We rent robot arms to small factories for jobs of a few weeks to a year. We need a compact six-axis industrial arm that bolts to our carts and stands hard use by changing crews; we expect to take 800 a year.

1. Reach 711 mm from the base axis to the wrist centre. Payload 8 kg with gripper, its centre of mass up to 60 mm beyond the tool face and 60 mm off its axis.
2. Repeatability ±0.03 mm.
3. At least 280°/s on the first two axes, 400°/s on the next three and 600°/s on the last. The base turns at least ±200°, the wrist bends ±120° and the tool turns ±300°.
4. Our carts have four M12 threads on a 160 mm square. Nothing may go below the cart top, and the base may reach 300 mm behind its axis, cables excluded. Grippers follow ISO 9409-1-31.5-4-M5.
5. At most 270 mm wide when facing ahead, as arms stand side by side. At most 55 kg, for two people to lift.
6. It runs from our separate controllers: six servo axes, 200 V, 2,450 W of motors in all.
7. On the forearm, hirers need a 15-pin line, Ethernet, a force sensor line and two 6 mm air tubes at 5.9 bar. No cable or tube may hang outside the arm.
8. It holds its load when power fails, and knows its position after 12 months unplugged.
9. Hirers jog arms into their limits. That must damage neither the arm nor its cables.
10. Our depots must be able to change motors, wearing drive parts and internal cables with hand tools, without opening a gear unit. They can stock at most seven different outer covers.
11. Dry indoor use, IP40.
12. Price aim: under 15,000 dollars for the arm without controller.

## Design

**What 8 kg at full stretch asks**

I number the axes J1 at the base to J6 at the tool. J2 stands 100 mm ahead of J1, the upper arm is 300 mm long, and the wrist centre lies 310 mm ahead of J3 and 30 mm above it. Reach is 100 + 300 + √(310² + 30²) = 711 mm. The tool face is 85 mm beyond the wrist centre.

Gravity is worst with the arm level. The load then hangs about 760 mm from J2: 8 × 9.81 × 0.76 = 60 N m. The arm's own weight adds an estimated 57 N m, so J2 holds 117 N m. J3 holds 8 × 9.81 × 0.46 = 36 N m plus about 14, or 50 N m. J4 and J5 see about 13 N m, and J6 sees 8 × 9.81 × 0.06 = 4.7 N m.

**Gears without play**

At 796 mm from J1, one arc minute of play is 0.23 mm, far over the ±0.03 mm allowed. That rules out ordinary planetary gears. Every axis gets a strain wave reducer with a crossed roller bearing at its output.

A belt before each reducer lets the motor sit beside the axis. It also slows the larger units: at 331°/s on J1 the motor turns at 5,500 rpm and the wave generator at half that. The total ratios are 100, 100, 75, 76.5, 75 and 50.

The J2 motor gives 2.39 N m. Times 100, with 0.69 left after losses, that is 165 N m lasting against 117 needed. J3 has 65 against 50, J4 and J5 have 16.6 against 13, and J6, which loses more, has 9.4 against 4.7. The drives are capped at peaks of 500, 390, 125, 48, 44 and 23 N m. The reducers' repeated peaks are 523, 395, 127, 73, 44 and 23 N m, so J5 and J6 have no margin there, J2 and J3 have under 2%, and every axis but J4 depends on the cap.

**Motors across the arm, cables through the axes**

A motor in line with J2 would be simplest. But the reducer's face lies 66 mm from the middle and the motor is 128 mm long. With 120 mm on the other side, the arm would be over 314 mm wide. Instead the J2 and J3 motors lie across the arm beside their joints, and the covers end at 120 mm each side.

Each of these joints is a fork. The reducer sits in the hub between the cheeks and is screwed to the right one, with the belt outside it. The left cheek holds a hollow trunnion, on which a 50 mm bore ball bearing floats. The cables pass through its 42 mm bore.

J1 could have its motor on the axis inside the column, but that would block the cables. A loop outside would snag, and the brief forbids it. So the 1,000 W motor stands upright in a box behind the column, and J1's input shaft has a 38 mm bore, and in it a plastic sleeve that is screwed to the shoulder. J4 is hollow too. Its sleeve has a 20 mm bore and carries ten lines, which fill 47% of it (sum of d² 188 over 400).

**A hand without wires**

A J6 motor in the hand would put 90 mm of motor behind a 26.5 mm reducer, push the load outward and send wires across J5. I keep both wrist motors in the forearm, one above the other. One drives J5 by belt on the right. The other drives J6 by belt on the left, through a cross shaft and a pair of mitre gears. Bending J5 then turns J6 slightly, which the controller takes out.

**Castings for the links, moulds for the covers**

The base, shoulder, upper arm, elbow and forearm are deep hollow shapes with precise seats. Milling them from solid would waste most of the metal. Die casting tools for five cored parts won't pay at 800 a year under the price aim. They are sand cast in A356 with cores, mostly with 6 mm walls, 1.3° of draft and 2 mm of machining stock. Aluminium keeps the arm within a two-person lift. The wrist housing is small and has bores on two crossing axes, so it is milled from a 6061 block.

Brackets, lids and motor plates are laser-cut steel. Caps, shafts and pulleys are turned. The hollow J1 and J4 shafts are induction hardened where their lip seals run.

The covers are ABS, injection moulded 2.5 mm thick. The shoulder cover is symmetric and the forearm cover can be turned over, so each fits both sides. Eight covers need six moulds and six spares. Sharing serves the price elsewhere too: J2 and J3 use the same input shaft and trunnion, J1 and J2 the same motor plate and motor pulley, and the last three axes the same motor.

**Limits that hirers will hit**

J2 meets two urethane buffers at each end, about 2° past its range. At 390 N m each front buffer takes 390 / 0.1 / 2 = 1.95 kN and each rear one 390 / 0.062 / 2 = 3.1 kN. On J3 a steel sector meets a rubber-faced steel block at 68 mm radius: 125 / 0.068 = 1.8 kN, held by three M6 screws. The rubber meets the sector on only 13 × 6 mm, and 23 MPa is too much for NBR; it needs a larger pad of hard urethane. J5 has a conical urethane buffer for each way it bends, screwed into the forearm's front wall; without them it could swing the gripper into the forearm. The wrist's nose meets them 2° past the range, about 75 mm from J5: 44 / 0.075 = 0.59 kN. A gripper that stands over 40 mm off the tool axis at the tool face would touch them first, and needs a tighter limit in the controller. These stops are for a jog or a stalled drive, not a run at full speed.

J1, J4 and J6 turn too far for a simple fixed stop, so software limits them. The base has three M10 holes where a J1 stop can be added.

**The harness as a wearing part**

The leads lie loose and greased, gripped once on every link with a slack bow between grips. About 0.55 m lies between the grips on either side of J1, so 240° of turn is some 440° a metre. That is hard on cable, and an arm of this size has no room for more length; at the ±200° asked, J1 would see some 360°. J4 is worse: with under 0.2 m between grips, 200° is over 1,000° a metre, far past the rating of robot cable. Before release its leads need a coil round the axis, or a much smaller range, and a twist test. The leads therefore have plugs at both ends, and the plugs pass the sleeves one after the other.

**Order of build and service**

Motors go onto their slotted plates, and shafts with bearings into their caps, on the bench. The shoulder with its reducer is lowered into the base, and the J1 shaft unit enters from below. The upper arm, the elbow and later the wrist each slide in along the left cheek of their fork and move over into a 1.5 mm recess in the right one, which carries them while the screws go in. Forearm, wrist, harness and covers follow.

In service, a cover comes off, the motor slides in its slots and the belt is free. At J1 and J4 the harness runs through the belt's loop and must be drawn back first. In the base it is tied to a bracket on the bottom plate, so for J1 the arm is best taken off the cart.

**Check against the brief**

Five things called for here are still open: the model has no stops at J1 and J4, J3's stop pad is too soft, J4's leads twist too far, the input bearings and one mitre gear share shafts with the wave generators, and no belt change interval is set.

1. Reach: met, 711 mm. Payload: met on lasting torque by catalogue, with estimated link masses; motor heat inside the closed covers, bearing loads and life to be tested.
2. Repeatability: to be tested. The mitre gears' play of up to 0.2 mm gives 0.2 / 12.5 / 50 × 60 = 0.019 mm at 60 mm off the tool axis, which takes a third of the 0.06 mm band.
3. Speeds: 331, 332, 450, 450, 450 and 720°/s by ratio, if the motors reach 6,000 rpm; to be tested. Ranges: met, ±240°, ±120° and ±360° against ±200°, ±120° and ±300°.
4. Cart: met. The M12 bolts fit on their 160 mm square, nothing lies below the foot, and the glands end 263 mm behind J1, of 300 allowed. Tool face: the bolt circle, pin hole and 20 mm recess are met. The 40 mm rim stands 6.5 mm out of the nose, as tools that centre over it wouldn't seat on a rim of 1.5 mm; the 5 mm more cost 0.4 N m at J5. The rim takes a collar up to 6 mm deep, which must still be checked against the rim length in the standard.
5. Width: met, 240 of 270 mm. Mass: met, 49 of 55 kg.
6. Supply: met, 1,000 + 750 + 400 + 3 × 100 = 2,450 W at 200 V.
7. User lines: met, a 15-pin line, Ethernet, a force sensor line and two 6 mm tubes, all inside up to the forearm. Tubes and fittings must be bought for 5.9 bar.
8. Holding: met. J2's brake holds 3.8 × 100 = 380 N m against 117, J3's 1.6 × 75 = 120 against 50, and J5's 0.38 × 75 = 28.5 against 13; J4's holds 29 against 13 and J6's 19 against 4.7. The brakes sit before the belts, so a torn belt would let the arm drop; belts belong on the check at every return. The manual must have the arm propped before anyone works under it or frees a belt or motor of J2 or J3. Before release, the J2 and J3 belts need a tested change interval. Memory: met, 2 × 2.4 Ah / 0.2 mA = 24,000 h, or 2.7 years.
9. Jogging into limits: J2, J3 and J5 have stops for it, to be tested once J3's pad is changed. Missed at J1 and J4, which have only software limits and can strain the cables. Before release, J1 needs a stop that trails round with it, and J4 a fixed one inside ±180°, as no range is asked there. Room for J4's must still be found: only 4 mm lie between elbow and forearm, and the seal fills part of that. No cable runs through J6, so it can do without. Past -104°, J2 alone can also bring the bare hand down on the base or cart, and a gripper sooner; the controller must be given a limit for each gripper that keeps it off both.
10. Service: met by layout for motors, belts and harness, slower at J1 and J4; times to be tested. Missed for the input bearings and one of the mitre gears: they share a shaft with a wave generator, so changing them opens the gear unit. Can these jobs go to a gear workshop? If not, these parts need shafts of their own outside a sealed gear unit, with a coupling on each. That takes width at J2 and J3, where 270 - 240 = 30 mm is left, and lengthens the hand at J6; whether it fits must still be checked. Covers: met, six moulded kinds of seven allowed; the five flat steel plates are not counted. Would depots stock those as covers too? That would make eleven, a miss, unless the plates are ordered only when needed.
11. IP40: to be tested.
12. Price: not costed; the parts must be priced against the 15,000 dollars. Sand castings, shared parts and two-sided covers serve it.

design.py (build123d, millimetres) builds the pieces and their assembly, and ends with product, the parts list, where each made piece names the folder of its shop programs. Its other words: bodies: what moves as one, the first standing still; joins: how the copies of a body hold; joints: a tree, each at 0 in the pose drawn; couples: gears, screws, belts and cables; cables: drawn only; order: each copy with the way it comes from, and how far; show: about six seconds of the product at work; stands: false if it is held, hung or bolted down; mounted: what a wall, door or bench holds; carries: the load of its use; yearly: how many are made in a year; spec: the ratings, loads, sizes and flows of such a product; drives: what moves each axis; tools: tool points with their payload; tolerances: datums, sizes and fits that matter, by piece. Part 1 of 4:

FILE: design.py
"""Compact six-axis industrial arm: 711 mm reach, 8 kg payload, belt and strain wave gear on every axis."""
import math
from collections import defaultdict, namedtuple
from functools import cache

from build123d import *


# ---------------------------------------------------------------- axes
J2_X, J2_Z = -100, 472
UPPER_ARM, ELBOW_RISE, FOREARM, HAND = 300, 30, 310, 85
J3_Z = J2_Z + UPPER_ARM
J4_Z = J3_Z + ELBOW_RISE
J5_X = J2_X - FOREARM
J2_RANGE, J3_RANGE = (-158, 65), (-61, 202)

# Outlines lie in three planes. A height on SIDE counts to the left (-y), where the cables run; the belts are on the right.
TOP, SIDE, END = Plane.XY, Plane.XZ, Plane.YZ
LEFT, RIGHT = 1, -1
BOTH = (LEFT, RIGHT)

# ---------------------------------------------------------------- castings and covers
# The foundry delivers the castings as A356-T6; the material is named without its temper
STOCK, WALL, DRAFT = 2, 6, math.tan(math.radians(1.3))  # machining stock and wall
PRINT = 25  # a core stands this far out of its casting
COVER_WALL, COVER_POCKET = 2.5, 9.5
# Half widths of the J2 and J3 forks: hub, reducer seat, cheek, pocket floor, pads, seam, cover
HUB_Y, SEAT_Y, CHEEK_Y, FLOOR_Y, PAD_Y, SEAM_Y, COVER_Y = 64, 66, 68, 74, 76, 90, 120
RIM, BOSS_R = 5, 5.5
RECESS, RECESS_RIM, RECESS_PLAY = 1.5, 3.5, 0.1  # takes a circular spline until the cap's spigot centres it
BACK_LEAD, BACK_LEAD_ANGLE = 1.5, 30  # leads the J1 cap's O-ring into its bore from below
# Zeroing: a pin through cheek and hub at J2, J3 and J5, a gauge with two pins across the seam at J1, J4 and J6
ZERO_D, ZERO_AT = 4, (0, 46)

# ---------------------------------------------------------------- base
FOOT, FOOT_H, FOOT_R, FOOT_BOLTS = 196, 18, 14, 160  # four M12 on a square
COLUMN_R, COLUMN_FOOT_R, COLUMN_TOP = 93, 88.5, 249.5
BOX_Y, BOX_REAR, BOX_BOTTOM, BOX_TOP, STEP_X, STEP_TOP = 90.5, 217, 4, 234, 114, 245
NOTCH_Y, NOTCH_X, NOTCH_Z = 66, (83, 120), (83, 126)
BOLT_LAND = 26  # flat for an ISO 7089 M12 washer
J1_STOP_R, J1_STOP_ANGLES, J1_STOP_Y = 104, (-20, 0, 20), 46  # M10 holes for the user's J1 stop, in the path of the shoulder's lug
OBLONG_X, OBLONG_Z, OBLONG_PITCH, OBLONG_H, OBLONG_Y = 10, 149, 80, 22, 93
DECK_Z, DECK, J1_SEAL_Z = 206, 10, 244  # seats of the J1 reducer and its seal
J1_MOTOR_X, J1_MOTOR_Z = 150, 153
HATCH_D, HATCH_DEPTH, LID_T = 158, 5, 3  # lid and connector plate are as thick as their threads

# ---------------------------------------------------------------- shoulder (about J1, heights from the floor)
SKIRT_R, SKIRT_Z, SKIRT_SEAT = 92, 253, 257
LOBE_R, LOBE_PITCH, LOBE_LEAN, WAIST, WAIST_R, LOBE_SCREW_R = 75, 150, 34.5, 63, 90, 67.5
ROOF = [(-94.6, 348.2), (-83.5, 376.8), (-54.9, 405.3), (-2, 423)]  # between the cheeks, clear of the upper arm at both limits
BUFFER_Y, BUFFER_D, BUFFER_BOSS = 35, 20, 8  # two buffers side by side at each end of J2; places across, and the wall behind the front pair
J1_BOSS = 68  # holds the J1 tail bearing and shaft seal
HOOD_SLOPE, HOOD_Y, BLOCK_Y, BLOCK_Z = 50, 66, 77, 276

# ---------------------------------------------------------------- upper arm (about J2)
ARM_TOP_R, ARM_LOBE, ARM_LOBE_R = 58.5, (22, 145), 61.5
CREASE = [(-41, 87), (79, 71)]
ARM_SCREWS = [(-51, 290.5), (50, 310), (-32, 148), (75.5, 163)]
CROTCH = [(-43, 157), (-20, 196), (8, 196), (85, 149.5)]  # clear of elbow and forearm at both limits
J3_MOTOR, J3_MOTOR_TURN = (19, 139), 59
# What the rolling forearm sweeps, with its clearance: (radius, distance from J3); the crotch is scooped out for it, so many degrees past J3's limits
FORE_SWEEP, OVERRUN = [(0, 87), (66, 87), (72, 99), (74, 106), (78.5, 114), (78.5, 240), (0, 240)], 3
# The J3 stop: a steel tongue with a rubber pad on each flank, met so many degrees past the limits
STOP_R, STOP_GAP, STOP_T, STOP_PAD, STOP_TONGUE, STOP_FOOT, STOP_PITCH = 68, 0.8, 8, (14, 3), (61.5, 79), 18, 19

# ---------------------------------------------------------------- elbow (about J3)
ELBOW_Y, ELBOW_HALF, ELBOW_BEVEL, ELBOW_FRONT, ELBOW_HUB_R, BELLY_Z = 57, 59, 28, -97, 59, -67
DOME_R, DOME_SEAM, DOME_LEAN = 99, 60, 11
SECTOR_R, SECTOR_SPAN, SECTOR_SCREWS, SECTOR_Y, SECTOR_T = (60.5, 75.5), (122, 204), (127.5, 139.5, 198), 58, 8
LAMP_AT = (15, 12)
J4_SEAT, J4_WALL = -71, 10
RING_JOINT = 25  # the ring round the J3 reducer is one with front wall and belly, to so far over and behind J3
J4_MOTOR, J4_MOTOR_X = (-4, -20.5), -38
CLIP_AT, CLIP_BORE, CLIP_REACH, CLIP_W, CLIP_T = (-43.5, 28), 28, 23.5, 12, 2.3  # the harness clip's screw on the cover's seam, and the clip

# ---------------------------------------------------------------- forearm and wrist (about the wrist centre)
NOSE_R, FORE_HALF, FORE_STEP, FORE_REAR, FORE_CROTCH = 47, 52, 109, 209, 88
FORE_SEAT_Y, FORE_CHEEK_Y, FORE_Y, FORE_COVER_Y = 41.5, 41, 47, (66.5, 70.5)  # widths
FLARE_R, BEARING_LIP = 59.5, 1.5  # the rear end is round under the J4 axis; a shoulder for the J5 bearing
FORE_SCREWS = [(-41.5, 0), *((x, s * z) for x, z in ((0, 41.5), (83, 41.5), (201, 44)) for s in BOTH)]
WRIST_MOTOR = (131, 20.5)  # J5's lies high, J6's low
PANEL_Z, PANEL_T, PANEL_X, PANEL_Y, AIR_AT = 51.5, 2, (124, 208), 33, (142, 12)
WRIST_Y, WRIST_HALF, WRIST_FRONT, BARREL_D, BARREL_END = 36, 44, -41.5, 65, -78.5
J6_SEAT, MITRE_BACK, MITRE_ROOM, MITRE_FLOOR = -44.5, 21, 28, 7  # the gears' two bores end short of the wrist centre

# ---------------------------------------------------------------- catalogue parts
PITCH = {2.5: 0.45, 3: 0.5, 4: 0.7, 5: 0.8, 6: 1, 8: 0.75, 10: 1.5}
CLEAR = {3: 3.4, 4: 4.5, 5: 5.5, 6: 6.6, 12: 13.5}
# Hat-type strain wave units of the full-length, high-torque series: size, outside, spline outside, pilot bore, length, spline length, hat flange;
# then (circle, count, thread, screw length) of the outer ring and of the circular spline, and the dowel (diameter, length) that clocks each of them.
# Their repeated peak torques are 523, 395, 127, 73 and 44 N m
Reducer = namedtuple("Reducer", "size od spline_d pilot length spline_l hat outer inner dowel ratio grams")
REDUCER = {1: Reducer(40, 170, 135, 104, 51, 15, 4, (158, 12, 6, 45), (122, 12, 6, 25), (6, 20), 50, 5090),
           2: Reducer(32, 142, 110, 84, 42, 12, 4, (132, 12, 6, 40), (100, 12, 5, 25), (5, 20), 80, 2970),
           3: Reducer(25, 110, 85, 66, 34, 10, 3, (102, 12, 4, 30), (77, 12, 4, 20), (4, 16), 50, 1380),
           4: Reducer(20, 90, 70, 53, 29, 8, 3, (84, 8, 3, 30), (62, 8, 3, 12), (3, 10), 50, 810),
           5: Reducer(17, 80, 60, 45, 26.5, 6.5, 3, (74, 6, 3, 25), (54, 8, 3, 16), (3, 10), 50, 560)}
# The flat cup-type unit of J6, size 17, 50:1: rated 11 N m, repeated peak 23 N m
J6_SIZE, J6_OD, J6_LENGTH, J6_BODY, J6_CIRCLE, J6_OUT_CIRCLE, J6_DOWEL, J6_GRAMS, FLANGE_D = 17, 62, 26.5, 22.5, 56, 30, (3, 10), 460, 40
Bearing = namedtuple("Bearing", "bore od width")
BEARING = {"685": Bearing(5, 11, 5), "608": Bearing(8, 22, 7), "6902": Bearing(15, 28, 7), "6904": Bearing(20, 37, 9), "6806": Bearing(30, 42, 7),
           "6809": Bearing(45, 58, 7), "6909": Bearing(45, 68, 12), "6910": Bearing(50, 72, 12)}
# Circlips to DIN 471 and DIN 472: groove diameter and width, thickness, height of the lugs and of the back. The thin 6806 takes an SB ring, which has no lugs
Clip = namedtuple("Clip", "groove width t lug back")
CLIP = {"shaft": {8: Clip(7.6, 0.9, 0.8, 3.2, 1.5), 20: Clip(19, 1.3, 1.2, 4, 2.6), 30: Clip(28.6, 1.6, 1.5, 5, 3.5),
                  45: Clip(42.5, 1.85, 1.75, 6.7, 4.7), 48: Clip(45.5, 1.85, 1.75, 6.9, 5)},
        "bore": {22: Clip(23, 1.1, 1, 4.2, 2.5), 37: Clip(39, 1.6, 1.5, 5.4, 3.6), 42: Clip(43.2, 1.6, 1.5, 2.3, 2.3), 68: Clip(71, 2.65, 2.5, 7.8, 6.1)}}
SHAFT_SEAL = {1: (45, 58, 7), 4: (28, 40, 5), 6: (40, 47, 4)}  # shaft, bore, width
# Servo motors by watts: flange, length, pilot, bolt circle, thread, shaft, shaft length, N m, brake N m, grams
Motor = namedtuple("Motor", "flange length pilot circle thread shaft shaft_l torque brake grams")
MOTOR = {1000: Motor(80, 140, 70, 90, 5, 19, 35, 3.18, 3.8, 3500), 750: Motor(80, 128, 70, 90, 5, 19, 35, 2.39, 3.8, 2900),
         400: Motor(60, 114, 50, 70, 4, 14, 30, 1.27, 1.6, 1500), 100: Motor(40, 90, 30, 46, 3, 8, 20, 0.32, 0.38, 600)}
# Every input shaft runs in two spaced bearings: either one in its cap and a floating tail bearing behind the wave generator, or a pair in its cap.
# Caps, measured from the reducer's face toward the belt or gear: bearing, where each one starts, the cap's ends, spigot, flange and its faces, neck, O-ring, shims
Cap = namedtuple("Cap", "bearing starts ends spigot flange faces neck o_ring shim", defaults=[0])
CAP = {1: Cap("6909", (3,), (-2.5, 17), 104, 135, (10, 14), 78, 5),
       2: Cap("6904", (9,), (-2.5, 20), 84, 110, (10, 14), 47, 5),
       3: Cap("6904", (9,), (-2.5, 20), 66, 85, (10, 14), 47, 5),
       4: Cap("6806", (-14, 11), (-15, 19), 48, 90, (0, 3), 50, None),
       5: Cap("608", (1,), (-1.5, 10), 45, 63, (5.5, 10), None, 2.75),
       6: Cap("608", (-0.5, 13.5), (-1.5, 21.5), 45, 61.6, (0, 3), MITRE_ROOM, 10, 0.3),
       "cross": Cap("608", (1, 17), (0, 26), MITRE_ROOM, 45, (13, 26), None, 4.5, 0.3)}
# Input shafts, from the same face: diameter and ends of the seat of the wave generator or mitre gear, start of the pulley, end, bore
Shaft = namedtuple("Shaft", "seat_d seat pulley end bore")
SHAFT = {1: Shaft(48, (-19, -3), 21, 39.5, 38), 2: Shaft(20, (-15, -3), 22, 40.5, 0), 4: Shaft(30, (-25, -17), 19.6, 30.6, 24),
         5: Shaft(8, (-10, -2), 10.5, 21.5, 0), 6: Shaft(8, (-8, -0.5), None, 34.5, 0), "cross": Shaft(8, (-13, -2), 29, 40, 0)}
# Their tails: the bearing on it (J4's has only its seal), diameter, shoulder and end. Those of J1 and J4 run in lip seals, and are induction hardened
Tail = namedtuple("Tail", "bearing d shoulder end")
TAIL = {1: Tail("6809", 45, -30, -44), 2: Tail("6902", 15, -34, -41), 4: Tail(None, 28, -28.7, -32.6), 5: Tail("685", 5, -26.5, -31.5)}
SHAFT[3], TAIL[3] = SHAFT[2], TAIL[2]
TAIL_BOSS, TAIL_FLOAT = 40, 1
# Grease ways through the webs of the J2 and J3 hubs, in and out: direction, offset from the axis, mouth and inner end
GreaseWay = namedtuple("GreaseWay", "angle offset mouth end")
GREASE_WAYS = {2: (GreaseWay(180, 0, 76, 35), GreaseWay(330, 0, 76, 35)), 3: (GreaseWay(270, 0, 67, 27), GreaseWay(225.4, 13.5, 70.5, 24.5))}
GREASE_RIB = 12
# HTD belts (ISO 13050, type H) by pitch: pitch line over the pulley, groove width and depth, tip radius, toothed width, rim, belt width and back, set screw
Tooth = namedtuple("Tooth", "line groove depth tip width rim belt back thread")
HTD = {5: Tooth(0.57, 3.2, 2.2, 0.5, 17, 1.5, 15, 1.7, 5), 3: Tooth(0.38, 2.1, 1.2, 0.2, 10, 1, 9, 1.2, 3)}
Pulley = namedtuple("Pulley", "pitch teeth bore set_screw phase boss", defaults=[0, 0])  # a boss butts on the shaft's circlip
PULLEY = {"J1 pulley": Pulley(5, 64, 45, 20), "J2 pulley": Pulley(5, 40, 20, 12), "J3 pulley": Pulley(5, 36, 20, 12), "J4 pulley": Pulley(3, 42, 30, 4),
          "J5 pulley": Pulley(3, 30, 8, 4, boss=1.7), "Large motor pulley": Pulley(5, 32, 19, 12), "J3 motor pulley": Pulley(5, 24, 14, 6),
          "J4 motor pulley": Pulley(3, 28, 8, 4), "Small pulley": Pulley(3, 20, 8, 4, 9)}
MITRE_MODULE, MITRE_TEETH, MITRE_FACE, MITRE_HUB, MITRE_PIN, MITRE_PIN_Z = 1.25, 20, 6, 20, (2.5, 18), 17.5
SLIP, SNUG, SLIDE, DOWEL_PLAY = 0.04, 0.02, 0.01, 0.03  # play of a plain spigot, of one that centres a reducer, of a bearing ring that floats, of a dowel's head
PRESS, SMALL_PRESS, FINE_PRESS = 0.012, 0.01, 0.004  # interference of a k5 or M7 bearing seat, of an m5 one up to 10 across, and of a k5 one up to 6
TRUNNION_D, TRUNNION_FLANGE, TRUNNION_CIRCLE, TRUNNION_BORE = 56, 80, 68, 42
J5_TRUNNION_CIRCLE = 36
J5_COLLAR = 1.5  # on the trunnion's end: it keeps the support bearing in the cheek, and leaves it room to float
J1_SLEEVE, J4_SLEEVE = (37, 33, 47), (23, 20, 47)  # outside, bore, screw circle
SLEEVE_FLANGE, BUSH_D, BUSH_L = {1: 3, 4: 6}, 26, 6


# ================================================================ outlines, lofts and cuts
def polar(r, angle, centre=(0, 0)):
    return centre[0] + r * math.cos(math.radians(angle)), centre[1] + r * math.sin(math.radians(angle))


def ring(circle, count, centre=(0, 0), first=None):
    """Spots on a bolt circle; they straddle the axes unless the first angle is given."""
    return [polar(circle / 2, (180 / count if first is None else first) + 360 * k / count, centre) for k in range(count)]


def turned_about(spots, angle, centre=(0, 0)):
    c, s = math.cos(math.radians(angle)), math.sin(math.radians(angle))
    return [(centre[0] + p[0] * c - p[1] * s, centre[1] + p[0] * s + p[1] * c, *p[2:]) for p in spots]


def corners_of(x, y, centre=(0, 0)):
    return [(centre[0] + i * x, centre[1] + j * y) for i, j in ((1, 1), (-1, 1), (-1, -1), (1, -1))]


def round_circles(circles):
    """The wire that runs anticlockwise round circles (x, y, r) on their tangents; r < 0 is a hollow, r = 0 a corner."""
    ways = [math.atan2(b[1] - a[1], b[0] - a[0]) - math.asin((b[2] - a[2]) / math.dist(a[:2], b[:2])) for a, b in zip(circles, circles[1:] + circles[:1])]
    touch = lambda c, way: (c[0] + c[2] * math.sin(way), c[1] - c[2] * math.cos(way))
    edges = []
    for k, c in enumerate(circles):
        come, go = ways[k - 1], ways[k]
        if c[2]:
            sweep = (go - come) % math.tau if c[2] > 0 else -((come - go) % math.tau)
            edges.append(Edge.make_three_point_arc(touch(c, come), touch(c, come + sweep / 2), touch(c, go)))
        edges.append(Edge.make_line(touch(c, go), touch(circles[(k + 1) % len(circles)], go)))
    return Wire(edges)


def hoop(circles):
    """An outline round circles. Every outline is a function of how much it is grown."""
    return lambda grow=0: round_circles([(x, y, r + grow) for x, y, r in circles])


def shape(points, radius=0):
    """An outline through corners (x, y) or (x, y, corner radius)."""
    area = sum(a[0] * b[1] - a[1] * b[0] for a, b in zip(points, points[1:] + points[:1]))
    points = points if area > 0 else points[::-1]

    def wire(grow=0):
        circles = []
        for a, b, c in zip(points[-1:] + points[:-1], points, points[1:] + points[:1]):
            u, v = (Vector(b[:2]) - Vector(a[:2])).normalized(), (Vector(c[:2]) - Vector(b[:2])).normalized()
            hand, r = math.copysign(1, u.cross(v).Z), b[2] if len(b) > 2 else radius
            r = hand * max(r + hand * grow, 1) if r else 0
            centre = Vector(b[:2]) + Vector(-u.Y - v.Y, u.X + v.X) * ((r - grow) / (1 + u.dot(v)))
            circles.append((centre.X, centre.Y, r))
        return round_circles(circles)
    return wire


def oblong(x0, x1, y0, y1, radius=0):
    return shape([(x0, y0), (x1, y0), (x1, y1), (x0, y1)], radius)


def disc(r, centre=(0, 0)):
    return lambda grow=0: Wire.make_circle(r + grow, Plane((*centre, 0)))


def slot(a, b, r):
    return hoop([(*a, r), (*b, r)])


def mirrored(half):
    """Corners of one half, and their images across the first axis."""
    return half + [(p[0], -p[1], *p[2:]) for p in half[::-1] if p[1]]


def stack(outline, levels, plane=TOP, ruled=True):
    """A loft through an outline at levels (height, grow)."""
    return Solid.make_loft([plane.offset(h).location * outline(grow) for h, grow in levels], ruled)


def prism(outline, low, high, plane=TOP, grow=0):
    return Solid.extrude(plane.offset(low).location * Face(outline(grow)), plane.z_dir * (high - low))


def tapered(outline, root, tip, plane=SIDE, slope=DRAFT):
    """Drafted from root to tip, where it has the outline's own size."""
    return stack(outline, [(root, abs(tip - root) * slope), (tip, 0)], plane)


def drafted(outline, half, edge=0):
    """A slab across the robot, drafted both ways from the parting at y = 0, with its outer edges rounded."""
    solid = stack(outline, [(-half, 0), (0, half * DRAFT), (half, 0)], SIDE)
    return solid.fillet(edge, flank_edges(solid, half)) if edge else solid


def flank_edges(part, half):
    return [e for e in part.edges() if all(abs(abs((e @ t).Y) - half) < 1e-3 for t in (0, 0.5, 1))]


def spun(points, at=Plane.XY):
    """A solid of revolution about z through (r, z) or (r, z, chamfer)."""
    face = Face(Wire.make_polygon([(r, 0, z) for r, z in chamfered(points)]))
    return at.location * Solid.revolve(face, 360, Axis.Z)


def chamfered(points):
    out = []
    for a, b, c in zip(points[-1:] + points[:-1], points, points[1:] + points[:1]):
        step = lambda to: tuple(b[i] + (to[i] - b[i]) * b[2] / math.dist(to[:2], b[:2]) for i in (0, 1))
        out += [step(a), step(c)] if len(b) > 2 and b[2] else [b[:2]]
    return out


def seat(plane, spot, height, way=1):
    """The plane at a spot and height, whose z points out of the work."""
    return Plane(plane.from_local_coords((*spot, height)), plane.x_dir, plane.z_dir * way)


class Holes:
    """Like holes from the height of their mouth to that of their floor.
    how: drill, tap, ream, bore (a fit, with a lead-in), mill, back (a seat behind a wall, cut through a bore of diameter via), or flare (a lead-in at a bore's far end).
    A tapped port is drilled on to the depth given; a boss of diameter island stays standing in a wide seat."""

    def __init__(self, name, how, d, plane, spots, mouth, floor, through=False, sink=0, via=0, drilled=0, island=0):
        self.name, self.how, self.d, self.plane, self.spots = name, how, d, plane, spots
        self.mouth, self.depth, self.way = mouth, abs(floor - mouth), math.copysign(1, mouth - floor)
        self.through, self.sink, self.via, self.island = through, sink, via, island
        self.lead = 0.5 if how == "bore" else 0
        self.core = d - PITCH[d] if how == "tap" else d - 0.2 * (how == "ream")
        self.drilled = drilled or self.depth + (0 if through else 2 * PITCH[d] if how == "tap" else 1 if how == "ream" else 0)

    def seats(self, above=0):
        return [seat(self.plane, spot, self.mouth + self.way * above, self.way) for spot in self.spots]

    def cutters(self):
        r, lead = self.d / 2, (self.sink - self.d) / 2 if self.sink else self.lead
        spread = self.depth * math.tan(math.radians(BACK_LEAD_ANGLE)) * (self.how == "flare")
        points = [(self.island / 2, 0), *([(r + lead, 0), (r, -lead)] if lead else [(r, 0)]), (r + spread, -self.depth)]
        if self.how in ("drill", "tap", "ream") and not self.through:
            points += [(self.core / 2, -self.depth), (self.core / 2, -self.drilled)] * (self.how != "drill") + [(0, -self.drilled - 0.3 * self.core)]
        else:
            points += [(self.island / 2, -self.depth)]
        return [spun(points, at) for at in self.seats()]


class Pocket:
    """A milled face or pocket inside an outline, from the height of its top to that of its floor; an island stays standing."""

    def __init__(self, name, outline, plane, top, floor, island=None):
        self.name, self.outline, self.plane, self.island = name, outline, plane, island
        self.mouth, self.depth, self.way = top, abs(floor - top), math.copysign(1, top - floor)

    def cutters(self):
        floor = self.mouth - self.way * self.depth
        room = prism(self.outline, floor, self.mouth, self.plane)
        return [room - prism(self.island, floor - self.way, self.mouth + self.way, self.plane) if self.island else room]


def machine(cuts):
    """Takes a table of cuts out of the part that is being built."""
    for cut in cuts.values():
        add(cut.cutters(), mode=Mode.SUBTRACT)


def table(*cuts):
    return {cut.name: cut for cut in cuts}


def hand(side):
    return "left" if side == LEFT else "right"


def bolt_circle(name, how, pattern, plane, centre, mouth, floor, through=False):
    circle, count, thread, _ = pattern
    return Holes(name, how, thread if how == "tap" else CLEAR[thread], plane, ring(circle, count, centre), mouth, floor, through)


def dowel_spot(pattern, centre=(0, 0)):
    """On the bolt circle, between two screws."""
    return polar(pattern[0] / 2, 0, centre)


def dowel_hole(name, gear, pattern, plane, centre, mouth, floor, through=False):
    return Holes(name, "ream", gear.dowel[0], plane, [dowel_spot(pattern, centre)], mouth, floor, through)


def recess_cuts(gear, centre, seat_y):
    """The recess for a circular spline on the inside of a right cheek, and its rim."""
    cast = RIGHT * (seat_y - RECESS - STOCK - 1)
    return [Holes("spline rim", "back", gear.spline_d + 2 * RECESS_RIM + 5, SIDE, [centre], RIGHT * (seat_y - RECESS), cast, via=gear.pilot),
            Holes("spline seat", "back", gear.spline_d + RECESS_PLAY, SIDE, [centre], RIGHT * seat_y, cast, via=gear.pilot)]


def recess_pad(gear, centre, seat_y):
    return tapered(disc(gear.spline_d / 2 + RECESS_RIM, centre), RIGHT * (seat_y + 3), RIGHT * (seat_y - RECESS - STOCK), slope=0.15)


def on_draft(spot, angle, y, half, cored=False):
    """The plane that lies at y on a drafted wall, which faces that angle and passes the spot where it is half from the parting."""
    out, slope = SIDE.from_local_coords(polar(1, angle)), -DRAFT if cored else DRAFT
    return Plane(SIDE.from_local_coords(spot) + out * slope * (half - abs(y)) + (0, y, 0), SIDE.from_local_coords(polar(1, angle + 90)), out + (0, slope * math.copysign(1, y), 0))


# ================================================================ base
PLATE_80_SLOTS = corners_of(18, 50)  # along and across the belt
LID_OPENING, REAR_OPENING = oblong(122, 200, -66, 66, 8), oblong(-75, 75, 10, 215, 8)
OBLONG_SCREWS = [(OBLONG_X + s * OBLONG_PITCH / 2, OBLONG_Z) for s in BOTH]
OBLONG = slot(*OBLONG_SCREWS, OBLONG_H / 2)
FOOT_PLAN = shape(mirrored([(FOOT / 2 + 2.2, 0, 0), (FOOT / 2, FOOT / 2), (-FOOT / 2, FOOT / 2), (-FOOT / 2 - 2.2, 0, 0)]), FOOT_R)
EARTH_SEATS = [Plane((*polar(FOOT_R + 0.2, s * 38, (FOOT / 2 - FOOT_R, s * (FOOT / 2 - FOOT_R))), 8.5), (0, 0, 1), (*polar(1, s * 38), 0)) for s in BOTH]
J1_PLATE_SPOTS = turned_about(PLATE_80_SLOTS, 0, (J1_MOTOR_X, 0))
BASE_CUTS = table(
    Pocket("foot", oblong(-112, 112, -112, 112, 12), TOP, -5, 0),
    Holes("hatch", "mill", HATCH_D, TOP, [(0, 0)], 0, HATCH_DEPTH),
    Holes("hatch screws", "tap", 4, TOP, ring(HATCH_D - 10, 4), HATCH_DEPTH, 16.5, True),
    Holes("anchor bolts", "drill", CLEAR[12], TOP, corners_of(FOOT_BOLTS / 2, FOOT_BOLTS / 2), 0, FOOT_H + 1, True),
    Holes("dowels", "ream", 8, TOP, [(-84, s * 55) for s in BOTH], 0, 10),  # 8 H7
    Holes("column top", "mill", 2 * COLUMN_R + 6, TOP, [(0, 0)], COLUMN_TOP + 5, COLUMN_TOP),
    Pocket("stop pad", oblong(80, STEP_X + 14, -J1_STOP_Y - 14, J1_STOP_Y + 14, 12), TOP, COLUMN_TOP + 5, COLUMN_TOP),
    Holes("stop holes", "tap", 10, TOP, [polar(J1_STOP_R, angle) for angle in J1_STOP_ANGLES], COLUMN_TOP, COLUMN_TOP - 15),
    Holes("reducer room", "mill", REDUCER[1].od + 3, TOP, [(0, 0)], COLUMN_TOP, DECK_Z + RECESS),
    Holes("seal seat", "mill", REDUCER[1].od + 11, TOP, [(0, 0)], COLUMN_TOP, J1_SEAL_Z),
    Holes("spline seat", "mill", REDUCER[1].spline_d + RECESS_PLAY, TOP, [(0, 0)], DECK_Z + RECESS, DECK_Z),
    Holes("cap bore", "bore", REDUCER[1].pilot, TOP, [(0, 0)], DECK_Z, DECK_Z - DECK - STOCK - 0.5, True),
    Holes("cap seat", "back", REDUCER[1].spline_d + 6, TOP, [(0, 0)], DECK_Z - DECK, DECK_Z - DECK - STOCK - 1, via=REDUCER[1].pilot),
    Holes("cap lead-in", "flare", REDUCER[1].pilot, TOP, [(0, 0)], DECK_Z - DECK + BACK_LEAD, DECK_Z - DECK),
    bolt_circle("spline screws", "drill", REDUCER[1].inner, TOP, (0, 0), DECK_Z, DECK_Z - DECK, True),
    dowel_hole("spline dowel", REDUCER[1], REDUCER[1].inner, TOP, (0, 0), DECK_Z, DECK_Z - DECK, True),
    Holes("J1 zero hole", "ream", ZERO_D, SIDE, [(0, J1_SEAL_Z - 6)], RIGHT * COLUMN_R, RIGHT * (COLUMN_R - 3.2)),
    Holes("front mark", "drill", 4, END, [(0, J1_SEAL_Z - 4)], -COLUMN_R, 1.2 - COLUMN_R),
    Pocket("lid seat", oblong(STEP_X + 2.5, BOX_REAR + 20, -BOX_Y - 15, BOX_Y + 15, 12), TOP, BOX_TOP + 5, BOX_TOP),
    Holes("lid screws", "tap", 4, TOP, corners_of(41, 76, (164, 0)), BOX_TOP, BOX_TOP - 10.5, True),
    Holes("motor pads", "mill", 18, TOP, J1_PLATE_SPOTS, J1_MOTOR_Z + 3, J1_MOTOR_Z),
    Holes("motor screws", "tap", 5, TOP, J1_PLATE_SPOTS, J1_MOTOR_Z, J1_MOTOR_Z - 12.5, True),
    Pocket("rear face", oblong(-BOX_Y - 12, BOX_Y + 12, -10, BOX_TOP + 14, 12), END, BOX_REAR + 5, BOX_REAR),
    Holes("rear screws", "tap", 4, END, [(s * 79.5, z) for s in BOTH for z in (16, 84, 152, 220)], BOX_REAR, BOX_REAR - 10, True),
    *(cut for s in BOTH for cut in (
        Pocket(f"{hand(s)} pad", slot(*OBLONG_SCREWS, OBLONG_H / 2 + 4), SIDE, s * (OBLONG_Y + 3), s * OBLONG_Y),
        Holes(f"{hand(s)} pad screws", "tap", 6, SIDE, OBLONG_SCREWS, s * OBLONG_Y, s * (OBLONG_Y - 10)),
        *(Pocket(f"{hand(s)} {end} bolt land", slot((x - BOLT_LAND / 2, FOOT_H + 4), (x + BOLT_LAND / 2, FOOT_H + 4), 4.5), SIDE, s * (FOOT / 2 + 1), s * (FOOT_BOLTS - BOLT_LAND) / 2)
          for end, x in (("front", -FOOT_BOLTS / 2), ("rear", FOOT_BOLTS / 2))),
        Holes(f"{hand(s)} earth", "tap", 5, EARTH_SEATS[s == RIGHT], [(0, 0)], 0.2, -7.6))))


def notch(side, grow=0):
    """The recess over a rear anchor bolt, with its sloping roof."""
    y, out = NOTCH_Y - grow, BOX_Y + 12
    lean = lambda a, b: a + (b - a) * (out - NOTCH_Y) / (BOX_Y - NOTCH_Y) + grow / 2
    plan = shape([(-20, side * y), (NOTCH_X[0] + grow / 2, side * y, 10), (lean(*NOTCH_X), side * (out - grow)), (lean(*NOTCH_X), side * 130), (-20, side * 130)])
    section = shape([(side * (y - 1), -20), (side * (y - 1), NOTCH_Z[0] - 1.8 + grow / 2), (side * (out - grow), lean(*NOTCH_Z)), (side * 120, lean(*NOTCH_Z)), (side * 120, -20)])
    recess = (prism(plan, -10, 200) & prism(section, -30, 200, END)).solid()
    return recess.fillet(10, [e for e in recess.edges().filter_by(GeomType.LINE) if e.center().Z > NOTCH_Z[0] - 1 and abs(e.center().Y) < BOX_Y + grow and e.center().X > 0 and abs((e % 0).Z) < 0.99])


@cache
def base_form():
    """The base's outside, as cast."""
    top, rear = BOX_TOP + STOCK, BOX_REAR + STOCK
    with BuildPart() as form:
        add(drafted(shape([(0, BOX_BOTTOM), (rear, BOX_BOTTOM), (rear, top), (STEP_X, top, 2), (STEP_X, STEP_TOP), (0, STEP_TOP)], 5), BOX_Y))
        add([notch(s) for s in BOTH], mode=Mode.SUBTRACT)
        fillet([e for e in flank_edges(form, BOX_Y) if 5 < e.center().X < NOTCH_X[1] + 5 and 10 < e.center().Z < NOTCH_Z[1] + 5], 8)
        fillet([e for e in flank_edges(form, BOX_Y) if e.center().X > NOTCH_X[1] + 20 or e.center().Z > DECK_Z], 3.5)
        with BuildSketch(Plane.XZ):
            with BuildLine():
                Polyline((COLUMN_FOOT_R + 0.1, FOOT_H + 7), (COLUMN_R, COLUMN_TOP + STOCK), (0, COLUMN_TOP + STOCK), (0, 8), (COLUMN_FOOT_R + 7, 8), (COLUMN_FOOT_R + 7, FOOT_H - 0.3))
                RadiusArc((COLUMN_FOOT_R + 7, FOOT_H - 0.3), (COLUMN_FOOT_R + 0.1, FOOT_H + 7), 7.5)
            make_face()
        revolve(axis=Axis.Z)
        add(drafted(oblong(70, STEP_X - 0.6, STEP_TOP - 5, COLUMN_TOP + STOCK - 1.2), J1_STOP_Y))
        edge = FOOT / 2 + 1
        half = (prism(FOOT_PLAN, -10, 30) & prism(shape([(0, -STOCK - 2.2), (edge, -STOCK), (edge, FOOT_H), (0, FOOT_H + 2.2)]), -120, 120, END)).solid()
        half = half.fillet(2, [e for e in half.edges() if e.bounding_box().min.Z > FOOT_H - 1 and e.center().Y > 1])
        add([half, half.mirror(SIDE)])
        for s in BOTH:
            add(stack(OBLONG, [(s * 78, 3), (s * (OBLONG_Y + STOCK), 1)], SIDE))
        on_column = lambda p: 30 < p.Z < NOTCH_Z[1] - 10 and p.X > 20 and math.hypot(p.X, p.Y) < COLUMN_R
        fillet([e for e in form.edges() if e.length > 20 and on_column(e @ 0.5)], 5)
    return form.part


@cache
def base_cores():
    """Column and box inside, with prints out of the foot, the top, the lid and the rear."""
    under, gear = DECK_Z - DECK - STOCK, REDUCER[1]
    with BuildPart() as core:
        add(prism(oblong(0, BOX_REAR - 9, BOX_BOTTOM + WALL, BOX_TOP - 10, 5), WALL - BOX_Y, BOX_Y - WALL, SIDE))
        add([notch(s, WALL) for s in BOTH], mode=Mode.SUBTRACT)
        add([spun([(0, under + 3), (COLUMN_R, under + 3), (COLUMN_R, BOX_TOP), (0, BOX_TOP)]), prism(oblong(-10, FOOT / 2, -100, 100), 0, 16)], mode=Mode.SUBTRACT)
        add(spun([(0, 16), (COLUMN_FOOT_R - WALL, 16, 4), (COLUMN_R - WALL - 1, under + 3, 5), (0, under + 3)]))
        add(spun([(0, under), (gear.spline_d / 2 + 0.5, under), (gear.spline_d / 2 + 2, under + 4), (0, under + 4)]), mode=Mode.SUBTRACT)
        for s in BOTH:  # ledges and pads for the motor plate
            add(prism(oblong(J1_MOTOR_X - 30, J1_MOTOR_X + 30, s * 43, s * 95, 5), J1_MOTOR_Z - 12, J1_MOTOR_Z - 2), mode=Mode.SUBTRACT)
            add(prism(oblong(FOOT_BOLTS / 2 - 5, FOOT_BOLTS / 2 + 24, s * (NOTCH_Y - 5), s * 95, 4), 0, FOOT_H + 15), mode=Mode.SUBTRACT)  # backs the rear bolt land
            for spot in OBLONG_SCREWS:
                add(tapered(disc(8, spot), s * 92, s * (OBLONG_Y - (17 if abs(spot[0]) < 40 else 16)), slope=0.2), mode=Mode.SUBTRACT)
        add([prism(disc(6.5, spot), J1_MOTOR_Z - 3, J1_MOTOR_Z + STOCK) for spot in J1_PLATE_SPOTS], mode=Mode.SUBTRACT)
        add(spun([(0, -PRINT), (HATCH_D / 2 - 10, -PRINT), (HATCH_D / 2 - 10, 20), (0, 20)]))
        add(spun([(0, under - 5), (gear.pilot / 2 - STOCK, under - 5), (gear.pilot / 2 - STOCK, DECK_Z + STOCK), (gear.spline_d / 2 - STOCK, DECK_Z + STOCK),
                  (gear.spline_d / 2 - 0.5, DECK_Z + RECESS + STOCK), (gear.od / 2 - 0.5, DECK_Z + RECESS + STOCK),
                  (gear.od / 2 - 0.5, COLUMN_TOP + PRINT), (0, COLUMN_TOP + PRINT)]))
        add(prism(LID_OPENING, BOX_TOP - 20, BOX_TOP + PRINT))
        add(prism(REAR_OPENING, BOX_REAR - 20, BOX_REAR + PRINT, END))
    return [core.part]


@cache
def make_base():
    with BuildPart() as base:
        add(base_form())
        add(base_cores(), mode=Mode.SUBTRACT)
        machine(BASE_CUTS)
    return base.part


# ================================================================ what the shoulder's and the upper arm's cheeks share
def cheek_pocket(side, outline, screws, pads):
    """The room under a side cover: the outline less its rim, the cover's screw bosses and the pads (spot, radius)."""
    room = stack(outline, [(side * FLOOR_Y, -RIM - 3), (side * (FLOOR_Y + 2.5), -RIM - 0.5), (side * (SEAM_Y + 5), -RIM + 0.2)], SIDE)
    posts = [tapered(disc(BOSS_R, spot), side * (FLOOR_Y - 1), side * (SEAM_Y + 6), slope=0.03) for spot in screws]
    return room.cut(*posts, *(tapered(disc(r, spot), side * (FLOOR_Y - 1), side * (PAD_Y + STOCK), slope=0.15) for spot, r in pads))


def fork_pads(side, centre, gear, motor_spots, small_spots):
    if side == RIGHT:
        return [(centre, gear.spline_d / 2 + 0.5), *((spot, 6) for spot in motor_spots)]
    return [(centre, TRUNNION_FLANGE / 2 + 0.5), *((spot, 4.5) for spot in small_spots)]


def fork_gap(outline, centre, gear):
    """The core between two cheeks; it leaves the seat of the circular spline standing on the right one."""
    return drafted(outline, CHEEK_Y, 3) - recess_pad(gear, centre, SEAT_Y)


def fork_cuts(outline, screws, centre, gear, motor_spots, small_spots):
    return [
        *(cut for s in BOTH for cut in (
            Pocket(f"{hand(s)} seam", lambda grow=0: outline(grow + 3), SIDE, s * (SEAM_Y + 4), s * SEAM_Y),
            Holes(f"{hand(s)} cover screws", "tap", 4, SIDE, screws, s * SEAM_Y, s * (SEAM_Y - 11)))),
        Holes("cap seat", "mill", gear.spline_d + 4.5, SIDE, [centre], RIGHT * (PAD_Y + 3), RIGHT * PAD_Y),
        Holes("cap bore", "bore", gear.pilot, SIDE, [centre], RIGHT * PAD_Y, RIGHT * (SEAT_Y - RECESS - STOCK - 0.5), True),
        *recess_cuts(gear, centre, SEAT_Y),
        bolt_circle("spline screws", "drill", gear.inner, SIDE, centre, RIGHT * PAD_Y, RIGHT * SEAT_Y, True),
        dowel_hole("spline dowel", gear, gear.inner, SIDE, centre, RIGHT * PAD_Y, RIGHT * SEAT_Y, True),
        Holes("cheek zero hole", "ream", ZERO_D, SIDE, turned_about([ZERO_AT], 0, centre), FLOOR_Y, CHEEK_Y - 0.5, True),
        Holes("motor pads", "mill", 15, SIDE, motor_spots, RIGHT * (PAD_Y + 3), RIGHT * PAD_Y),
        Holes("motor screws", "tap", 5, SIDE, motor_spots, RIGHT * PAD_Y, RIGHT * (PAD_Y - 10)),
        Holes("trunnion seat", "mill", TRUNNION_FLANGE + 5, SIDE, [centre], PAD_Y + 3, PAD_Y),
        Holes("trunnion bore", "bore", TRUNNION_D, SIDE, [centre], PAD_Y, CHEEK_Y - 0.5, True),
        Holes("trunnion screws", "tap", 4, SIDE, ring(TRUNNION_CIRCLE, 4, centre), PAD_Y, CHEEK_Y - 0.5, True),
        Holes("bracket pads", "mill", 13, SIDE, small_spots, PAD_Y + 3, PAD_Y)]


def grease_plane(way):
    """Its z runs out along a grease way, its x to the right."""
    return Plane(SIDE.from_local_coords(polar(way.offset, way.angle - 90)), (0, 1, 0), SIDE.from_local_coords(polar(1, way.angle)))


def hub_cuts(n, tap_depth, through=False):
    """The reducer's pocket on the right of a hub, with the tail bearing's seat and the grease ways in its floor, and the support bearing's seat on the left."""
    gear, support, tail = REDUCER[n], BEARING["6910"], BEARING[TAIL[n].bearing]
    floor, mouth, ways = SEAT_Y - gear.length, SEAT_Y + TAIL[n].shoulder, GREASE_WAYS[n]
    boss, bored_at = (TAIL_BOSS + 2 * STOCK) * (mouth > floor), floor - GREASE_RIB / 2
    return [*([Holes("tail boss", "mill", boss + 2, SIDE, [(0, 0)], RIGHT * (HUB_Y + 1), RIGHT * mouth)] if boss else []),
            Holes("reducer room", "mill", gear.od + 1.2, SIDE, [(0, 0)], RIGHT * (HUB_Y + 1), RIGHT * (floor + 6), island=boss),
            Holes("reducer seat", "bore", gear.od, SIDE, [(0, 0)], RIGHT * (floor + 6), RIGHT * floor, island=boss),
            Holes("tail seat", "bore", tail.od + SLIDE, SIDE, [(0, 0)], RIGHT * mouth, RIGHT * (mouth - tail.width - TAIL_FLOAT)),
            bolt_circle("ring screws", "tap", gear.outer, SIDE, (0, 0), RIGHT * floor, RIGHT * (floor - tap_depth), through),
            dowel_hole("ring dowel", gear, gear.outer, SIDE, (0, 0), RIGHT * floor, RIGHT * (floor - gear.dowel[1] / 2 - 0.5), through),
            Holes("grease feeds", "drill", 4, SIDE, [polar(way.end, way.angle, polar(way.offset, way.angle - 90)) for way in ways], RIGHT * floor, RIGHT * bored_at),
            *(Holes(f"grease {name}", "tap", 6, grease_plane(way), [(bored_at, 0)], way.mouth, way.mouth - 10, drilled=way.mouth - way.end + 1) for name, way in zip(("inlet", "outlet"), ways)),
            Holes("bearing seat", "bore", support.od - PRESS, SIDE, [(0, 0)], HUB_Y, HUB_Y - support.width),
            Holes("hub zero hole", "ream", ZERO_D, SIDE, [ZERO_AT], HUB_Y, HUB_Y - 5)]


def hub_pocket(n):
    """The reducer's pocket as cast; where it is deeper than the tail bearing's mouth, a boss stands in it."""
    floor, mouth = SEAT_Y - REDUCER[n].length + STOCK, SEAT_Y + TAIL[n].shoulder + STOCK
    pocket = tapered(disc(REDUCER[n].od / 2 - 3), RIGHT * (HUB_Y + 5), RIGHT * floor, slope=0.03)
    return pocket - tapered(disc(TAIL_BOSS / 2), RIGHT * (floor - 1), RIGHT * mouth, slope=0.1) if mouth > floor else pocket


def grease_ribs(n):
    floor = SEAT_Y - REDUCER[n].length
    return [prism(oblong(floor - GREASE_RIB, floor, -GREASE_RIB / 2, GREASE_RIB / 2, 2), way.end - 7, way.mouth, grease_plane(way)) for way in GREASE_WAYS[n]]


# ================================================================ shoulder
J2 = (J2_X, J2_Z)
LOBE_WAY = LOBE_LEAN - 90  # from J2 down to its motor
J2_MOTOR = polar(LOBE_PITCH, LOBE_WAY, J2)
PEANUT = [(0, 0, LOBE_R), (LOBE_PITCH / 2, -WAIST - WAIST_R, -WAIST_R), (LOBE_PITCH, 0, LOBE_R), (LOBE_PITCH / 2, WAIST + WAIST_R, -WAIST_R)]
PEANUT_SCREWS = corners_of(LOBE_PITCH / 2, LOBE_SCREW_R, (LOBE_PITCH / 2, 0))
LOBES, LOBE_SCREWS = hoop(turned_about(PEANUT, LOBE_WAY, J2)), turned_about(PEANUT_SCREWS, LOBE_WAY, J2)
J2_PLATE_SPOTS = turned_about(PLATE_80_SLOTS, LOBE_WAY, J2_MOTOR)
BRACKET_PITCH = 16
J2_BRACKET = polar(92, LOBE_WAY, J2)
J2_BRACKET_SPOTS = turned_about([(0, s * BRACKET_PITCH / 2) for s in BOTH], LOBE_WAY, J2_BRACKET)
J2_WINDOW = polar(32, LOBE_WAY, J2_MOTOR)
# The centre cover's seam: x runs down the slope, y across the robot
HOOD = Plane((ROOF[3][0], 0, ROOF[3][1]), SIDE.from_local_coords(polar(1, -HOOD_SLOPE)), SIDE.from_local_coords(polar(1, 90 - HOOD_SLOPE)))
HOOD_SCREWS = [(x, s * y) for x, y in ((30, 58.5), (113, 57.5)) for s in BOTH]
HOOD_OPENING = shape(mirrored([(9, 51), (115, 51), (134, 36)]), 6)
# The front buffers meet the arm 100 from J2
BUFFER_WAY = math.degrees(math.atan2(ROOF[1][1] - ROOF[0][1], ROOF[1][0] - ROOF[0][0]))
J2_FRONT_BUFFERS = {s: on_draft(polar(14.5, BUFFER_WAY, ROOF[0]), BUFFER_WAY + 90, -s * BUFFER_Y, CHEEK_Y, cored=True) for s in BOTH}
J1_TAIL_Z, J1_FLANGE_ROOM = DECK_Z - TAIL[1].shoulder, J1_SLEEVE[2] + 9
J1_TAIL_SEAL_Z = J1_TAIL_Z + BEARING[TAIL[1].bearing].width + 0.5
J1_PORTS = [polar(43, s * 35) for s in BOTH]  # grease in and out, under the centre cover
USER_SPOTS = [(61, 291), (61, 301)]
SHOULDER_CUTS = table(
    Holes("tail boss", "mill", J1_BOSS + 8, TOP, [(0, 0)], J1_TAIL_Z - 5, J1_TAIL_Z),
    Pocket("skirt", hoop([(0, 0, SKIRT_R + 4), (-98, 0, 22)]), TOP, SKIRT_Z - 5, SKIRT_Z, island=disc(J1_BOSS / 2 + STOCK)),
    Holes("reducer seat", "bore", REDUCER[1].od, TOP, [(0, 0)], SKIRT_Z, SKIRT_SEAT, island=J1_BOSS + 2 * STOCK),
    Holes("tail seat", "bore", BEARING[TAIL[1].bearing].od + SLIDE, TOP, [(0, 0)], J1_TAIL_Z, J1_TAIL_SEAL_Z + SHAFT_SEAL[1][2]),
    Holes("flange room", "mill", J1_FLANGE_ROOM, TOP, [(0, 0)], J1_TAIL_SEAL_Z + SHAFT_SEAL[1][2], SKIRT_SEAT),
    Holes("sleeve bore", "bore", J1_SLEEVE[0], TOP, [(0, 0)], SKIRT_SEAT, SKIRT_SEAT + 8.5, True),
    bolt_circle("ring screws", "tap", REDUCER[1].outer, TOP, (0, 0), SKIRT_SEAT, SKIRT_SEAT + 11.5),
    dowel_hole("ring dowel", REDUCER[1], REDUCER[1].outer, TOP, (0, 0), SKIRT_SEAT, SKIRT_SEAT + REDUCER[1].dowel[1] / 2 + 0.5),
    Holes("sleeve screws", "tap", 3, TOP, ring(J1_SLEEVE[2], 3), SKIRT_SEAT, SKIRT_SEAT + 8.5, True),
    Holes("grease ports", "tap", 6, TOP, J1_PORTS, SKIRT_SEAT, SKIRT_SEAT + 8.5, True),
    Holes("J1 zero hole", "ream", ZERO_D, SIDE, [(0, SKIRT_SEAT + 5)], RIGHT * SKIRT_R, RIGHT * (SKIRT_R - 4)),
    *fork_cuts(LOBES, LOBE_SCREWS, J2, REDUCER[2], J2_PLATE_SPOTS, J2_BRACKET_SPOTS),
    Holes("tooling holes", "drill", CLEAR[6], SIDE, turned_about([(x, s * y) for x, y in ((-36, 24), (8, 34)) for s in BOTH], LOBE_WAY, J2_MOTOR), FLOOR_Y, CHEEK_Y - 0.5, True),  # under the cover
    Holes("bracket screws", "tap", 4, SIDE, J2_BRACKET_SPOTS, PAD_Y, CHEEK_Y - 0.5, True),
    *(cut for s in BOTH for cut in (
        Pocket(f"{hand(s)} user pad", slot(*USER_SPOTS, 5.5), SIDE, s * (BLOCK_Y + 1), s * (BLOCK_Y - 0.8)),
        Holes(f"{hand(s)} user holes", "tap", 4, SIDE, USER_SPOTS, s * (BLOCK_Y - 0.8), s * (BLOCK_Y - 7)))),
    Pocket("hood seam", oblong(-14, 162, -HOOD_Y - 1, HOOD_Y + 1, 11), HOOD, 4, 0),
    Holes("hood screws", "tap", 4, HOOD, HOOD_SCREWS, 0, -11),
    *(Holes(f"{hand(s)} buffer", "tap", 5, at, [(0, 0)], 0.5, -BUFFER_BOSS - 0.5, True) for s, at in J2_FRONT_BUFFERS.items()))


def hood_point(along, above=0):
    p = HOOD.from_local_coords((along, 0, above))
    return p.X, p.Z


@cache
def shoulder_form():
    """The shoulder's outside as cast, with the fork still filled."""
    under = SKIRT_Z - STOCK
    with BuildPart() as form:
        add(drafted(oblong(-SKIRT_R - 5, SKIRT_R + 5, under, 360), SKIRT_R + 1) & spun([(0, under - 5), (SKIRT_R, under - 5), (SKIRT_R, 350), (0, 350)]))
        add(drafted(oblong(-J1_BOSS, J1_BOSS, J1_TAIL_Z - STOCK, under + 5), J1_BOSS / 2 + 1) & prism(disc(J1_BOSS / 2), J1_TAIL_Z - 10, under + 3))
        block = prism(shape(mirrored([(40, BLOCK_Y), (70, BLOCK_Y, 4), (SKIRT_R + 1, 46, 8), (SKIRT_R + 2, 0)])), 200, 400)
        add(block & drafted(shape([(0, BLOCK_Z), (120, BLOCK_Z), (120, 400), (0, 400)]), BLOCK_Y + 1))
        add(prism(shape([hood_point(-20, STOCK), hood_point(200, STOCK), (200, 450)]), -100, 100, SIDE), mode=Mode.SUBTRACT)
        add(drafted(LOBES, SEAM_Y + STOCK))
        add(drafted(shape([(-80, under), (-107, under), (-107, 268, 3), (-89, 298), (-80, 298)]), 11, 2))  # lug for the J1 stop, which the user screws to the base
        for s in BOTH:
            add(cheek_pocket(s, LOBES, LOBE_SCREWS, fork_pads(s, J2, REDUCER[2], J2_PLATE_SPOTS, J2_BRACKET_SPOTS)), mode=Mode.SUBTRACT)
    return form.part


SHOULDER_GAP = shape([(-125, 322), (ROOF[0][0], 322), *ROOF[:3], hood_point(-1, STOCK + 1.6),
                      hood_point(160, STOCK + 1.6), (125, 330), (-20, 545), (-100, 580), (-185, 540), (-205, 450)], 8)
J2_MOTOR_WINDOW = shape(turned_about(corners_of(45, 42), LOBE_WAY, J2_MOTOR), 12)

@cache
def shoulder_cores():
    """The gap of the fork, and the motor room with its windows."""
    floor = SKIRT_SEAT + 8
    with BuildPart() as core:
        add(spun([(0, floor), (66, floor), (73, floor + 9), (SKIRT_R - WALL, floor + 9, 3), (SKIRT_R - WALL, 350), (0, 350)]))
        add(prism(LOBES, -80, 80, SIDE, -WALL))
        add(prism(shape([(-86, 250), (-86, 348), (-76.5, 372.5), (-51, 398.5), (-5, 415.5), hood_point(150, -8), (95, 250)], 5), -CHEEK_Y, CHEEK_Y, SIDE), mode=Mode.INTERSECT)
        add([prism(disc(6.5, spot), -16, 0, HOOD) for spot in HOOD_SCREWS], mode=Mode.SUBTRACT)
        add([prism(disc(6, spot), RIGHT * (PAD_Y - 15), RIGHT * PAD_Y, SIDE) for spot in J2_PLATE_SPOTS], mode=Mode.SUBTRACT)
        add([prism(disc(BUFFER_D / 2 + 1), -BUFFER_BOSS, 0, at) for at in J2_FRONT_BUFFERS.values()], mode=Mode.SUBTRACT)
        add(prism(HOOD_OPENING, -20, 12, HOOD))
        add(spun([(0, J1_TAIL_Z - PRINT), (J1_FLANGE_ROOM / 2 - STOCK, J1_TAIL_Z - PRINT), (J1_FLANGE_ROOM / 2 - STOCK, SKIRT_SEAT - STOCK),
                  (J1_SLEEVE[0] / 2 - STOCK, SKIRT_SEAT - STOCK), (J1_SLEEVE[0] / 2 - STOCK, floor + 1), (0, floor + 1)]))
        add(prism(J2_MOTOR_WINDOW, RIGHT * 55, RIGHT * (SEAM_Y + 12), SIDE))
        add(prism(disc(30, J2_WINDOW), 55, SEAM_Y + 12, SIDE))
        add(fork_gap(SHOULDER_GAP, J2, REDUCER[2]))
        add([prism(disc(d / 2 - STOCK, J2), s * 55, s * (SEAM_Y + 12), SIDE) for s, d in ((LEFT, TRUNNION_D), (RIGHT, REDUCER[2].pilot))])
    return [core.part]


@cache
def make_shoulder():
    with BuildPart() as shoulder:
        add(shoulder_form())
        add(shoulder_cores(), mode=Mode.SUBTRACT)
        machine(SHOULDER_CUTS)
    return shoulder.part


# ================================================================ upper arm
J3 = (0, UPPER_ARM)
ARM_CIRCLES = [(*J3, ARM_TOP_R), (-159, 172, -120), (*ARM_LOBE, ARM_LOBE_R), (-36, 172, 120)]
ARM = hoop(ARM_CIRCLES)
NECK = hoop([(0, 0, LOBE_R - 0.5), (58, 140, 25), (-18, 140, 21), (CREASE[0][0] - 14, CREASE[0][1] + 4, -15)])
J3_PLATE_SPOTS = ring(80, 4, J3_MOTOR, J3_MOTOR_TURN)
J3_BRACKET, GYRO_AT, GYRO_HOLES = (5, 180), (52, 200), [(0, s * 17) for s in BOTH]
J3_BRACKET_SPOTS = [(J3_BRACKET[0] + s * BRACKET_PITCH / 2, J3_BRACKET[1]) for s in BOTH]
GYRO_SPOTS = turned_about(GYRO_HOLES, 12, GYRO_AT)
J3_WINDOW = (ARM_LOBE[0], 128)
ARM_BACK = -3.43  # the way that the neck's back faces
J2_REAR_BUFFERS = {s: on_draft(polar(62, ARM_BACK + 90, polar(LOBE_R - 0.5, ARM_BACK)), ARM_BACK, -s * BUFFER_Y, HUB_Y) for s in BOTH}
LIMIT_BOLT = (66, 58)  # empty until the user narrows the range of J2
# The sector's ends leave this window for the stop: its middle and half its angle
STOP_ENDS = SECTOR_SPAN[1] - J3_RANGE[0] + STOP_GAP, SECTOR_SPAN[0] + 360 - J3_RANGE[1] - STOP_GAP
STOP_WAY, STOP_HALF = sum(STOP_ENDS) / 2, (STOP_ENDS[1] - STOP_ENDS[0]) / 2
STOP_SCREWS = [(STOP_TONGUE[1] + STOP_FOOT / 2, k * STOP_PITCH) for k in (-1, 0, 1)]
STOP_SPOTS = turned_about(STOP_SCREWS, STOP_WAY, J3)
ARM_CUTS = table(
    *fork_cuts(ARM, ARM_SCREWS, J3, REDUCER[3], J3_PLATE_SPOTS, J3_BRACKET_SPOTS + GYRO_SPOTS),
    *hub_cuts(2, 12.5),
    Holes("bracket screws", "tap", 4, SIDE, J3_BRACKET_SPOTS, PAD_Y, CHEEK_Y - 0.5, True),
    Holes("gyro screws", "tap", 3, SIDE, GYRO_SPOTS, PAD_Y, CHEEK_Y - 0.5, True),
    Holes("stop pads", "mill", 17, SIDE, STOP_SPOTS, PAD_Y + 3, PAD_Y),
    Holes("stop screws", "drill", CLEAR[6], SIDE, STOP_SPOTS, PAD_Y, CHEEK_Y - 0.5, True),
    Holes("limit bolt face", "mill", 17, SIDE, [LIMIT_BOLT], HUB_Y + 1, HUB_Y - 0.8),
    Holes("limit bolt", "tap", 10, SIDE, [LIMIT_BOLT], HUB_Y - 0.8, HUB_Y - 14),
    *(Holes(f"{hand(s)} buffer", "tap", 5, at, [(0, 0)], 0.5, -7, True) for s, at in J2_REAR_BUFFERS.items()))


@cache
def arm_form():
    """The upper arm's outside as cast, with the fork still filled."""
    way = (Vector(CREASE[1]) - Vector(CREASE[0])).normalized()
    along = Plane(SIDE.from_local_coords(CREASE[0]), (0, 1, 0), SIDE.from_local_coords(way))
    with BuildPart() as form:
        add(drafted(NECK, HUB_Y, 2))
        for s in BOTH:  # the neck is drawn in at the crease
            add(prism(shape([(s * (HUB_Y + 2), -9), (s * (HUB_Y - 4), 0), (s * (HUB_Y + 1), 60), (s * 80, 60)]), -40, 160, along), mode=Mode.SUBTRACT)
        add(drafted(ARM, SEAM_Y + STOCK))
        add(drafted(disc(9, polar(55, 10, J3)), SEAM_Y - 3, 3))  # lug behind the upper rear screw
        add(hub_pocket(2), mode=Mode.SUBTRACT)
        for s in BOTH:
            pads = fork_pads(s, J3, REDUCER[3], J3_PLATE_SPOTS, J3_BRACKET_SPOTS + GYRO_SPOTS) + [(spot, 6.5) for spot in STOP_SPOTS if s == LEFT]
            add(cheek_pocket(s, ARM, ARM_SCREWS, pads), mode=Mode.SUBTRACT)
    return form.part


ARM_GAP = shape([(-72, 157, 8), (CROTCH[0][0] - 1, CROTCH[0][1] + 1, 5), (CROTCH[1][0] - 1, CROTCH[1][1] + 1.5, 12), (CROTCH[2][0], CROTCH[2][1] + 1.5, 20),
                 (CROTCH[3][0] + 6, CROTCH[3][1] - 2, 8), (115, 147.5, 8), (80, 385, 50), (-90, 385, 50)])
J3_MOTOR_WINDOW = shape(turned_about(corners_of(33, 33), J3_MOTOR_TURN, J3_MOTOR), 12)


def scoops(wall=0):
    """The room of the rolling forearm past both limits of J3, grown by a wall."""
    section = [(r + wall * (r > 0), s - wall) for r, s in FORE_SWEEP]
    angles = (180 - J3_RANGE[0] + OVERRUN, 180 - J3_RANGE[1] - OVERRUN)
    return [spun(section, Plane(SIDE.from_local_coords(polar(ELBOW_RISE, a - 90, J3)), SIDE.from_local_coords(polar(1, a - 90)) * way, SIDE.from_local_coords(polar(1, a)))) for a, way in zip(angles, (1, -1))]
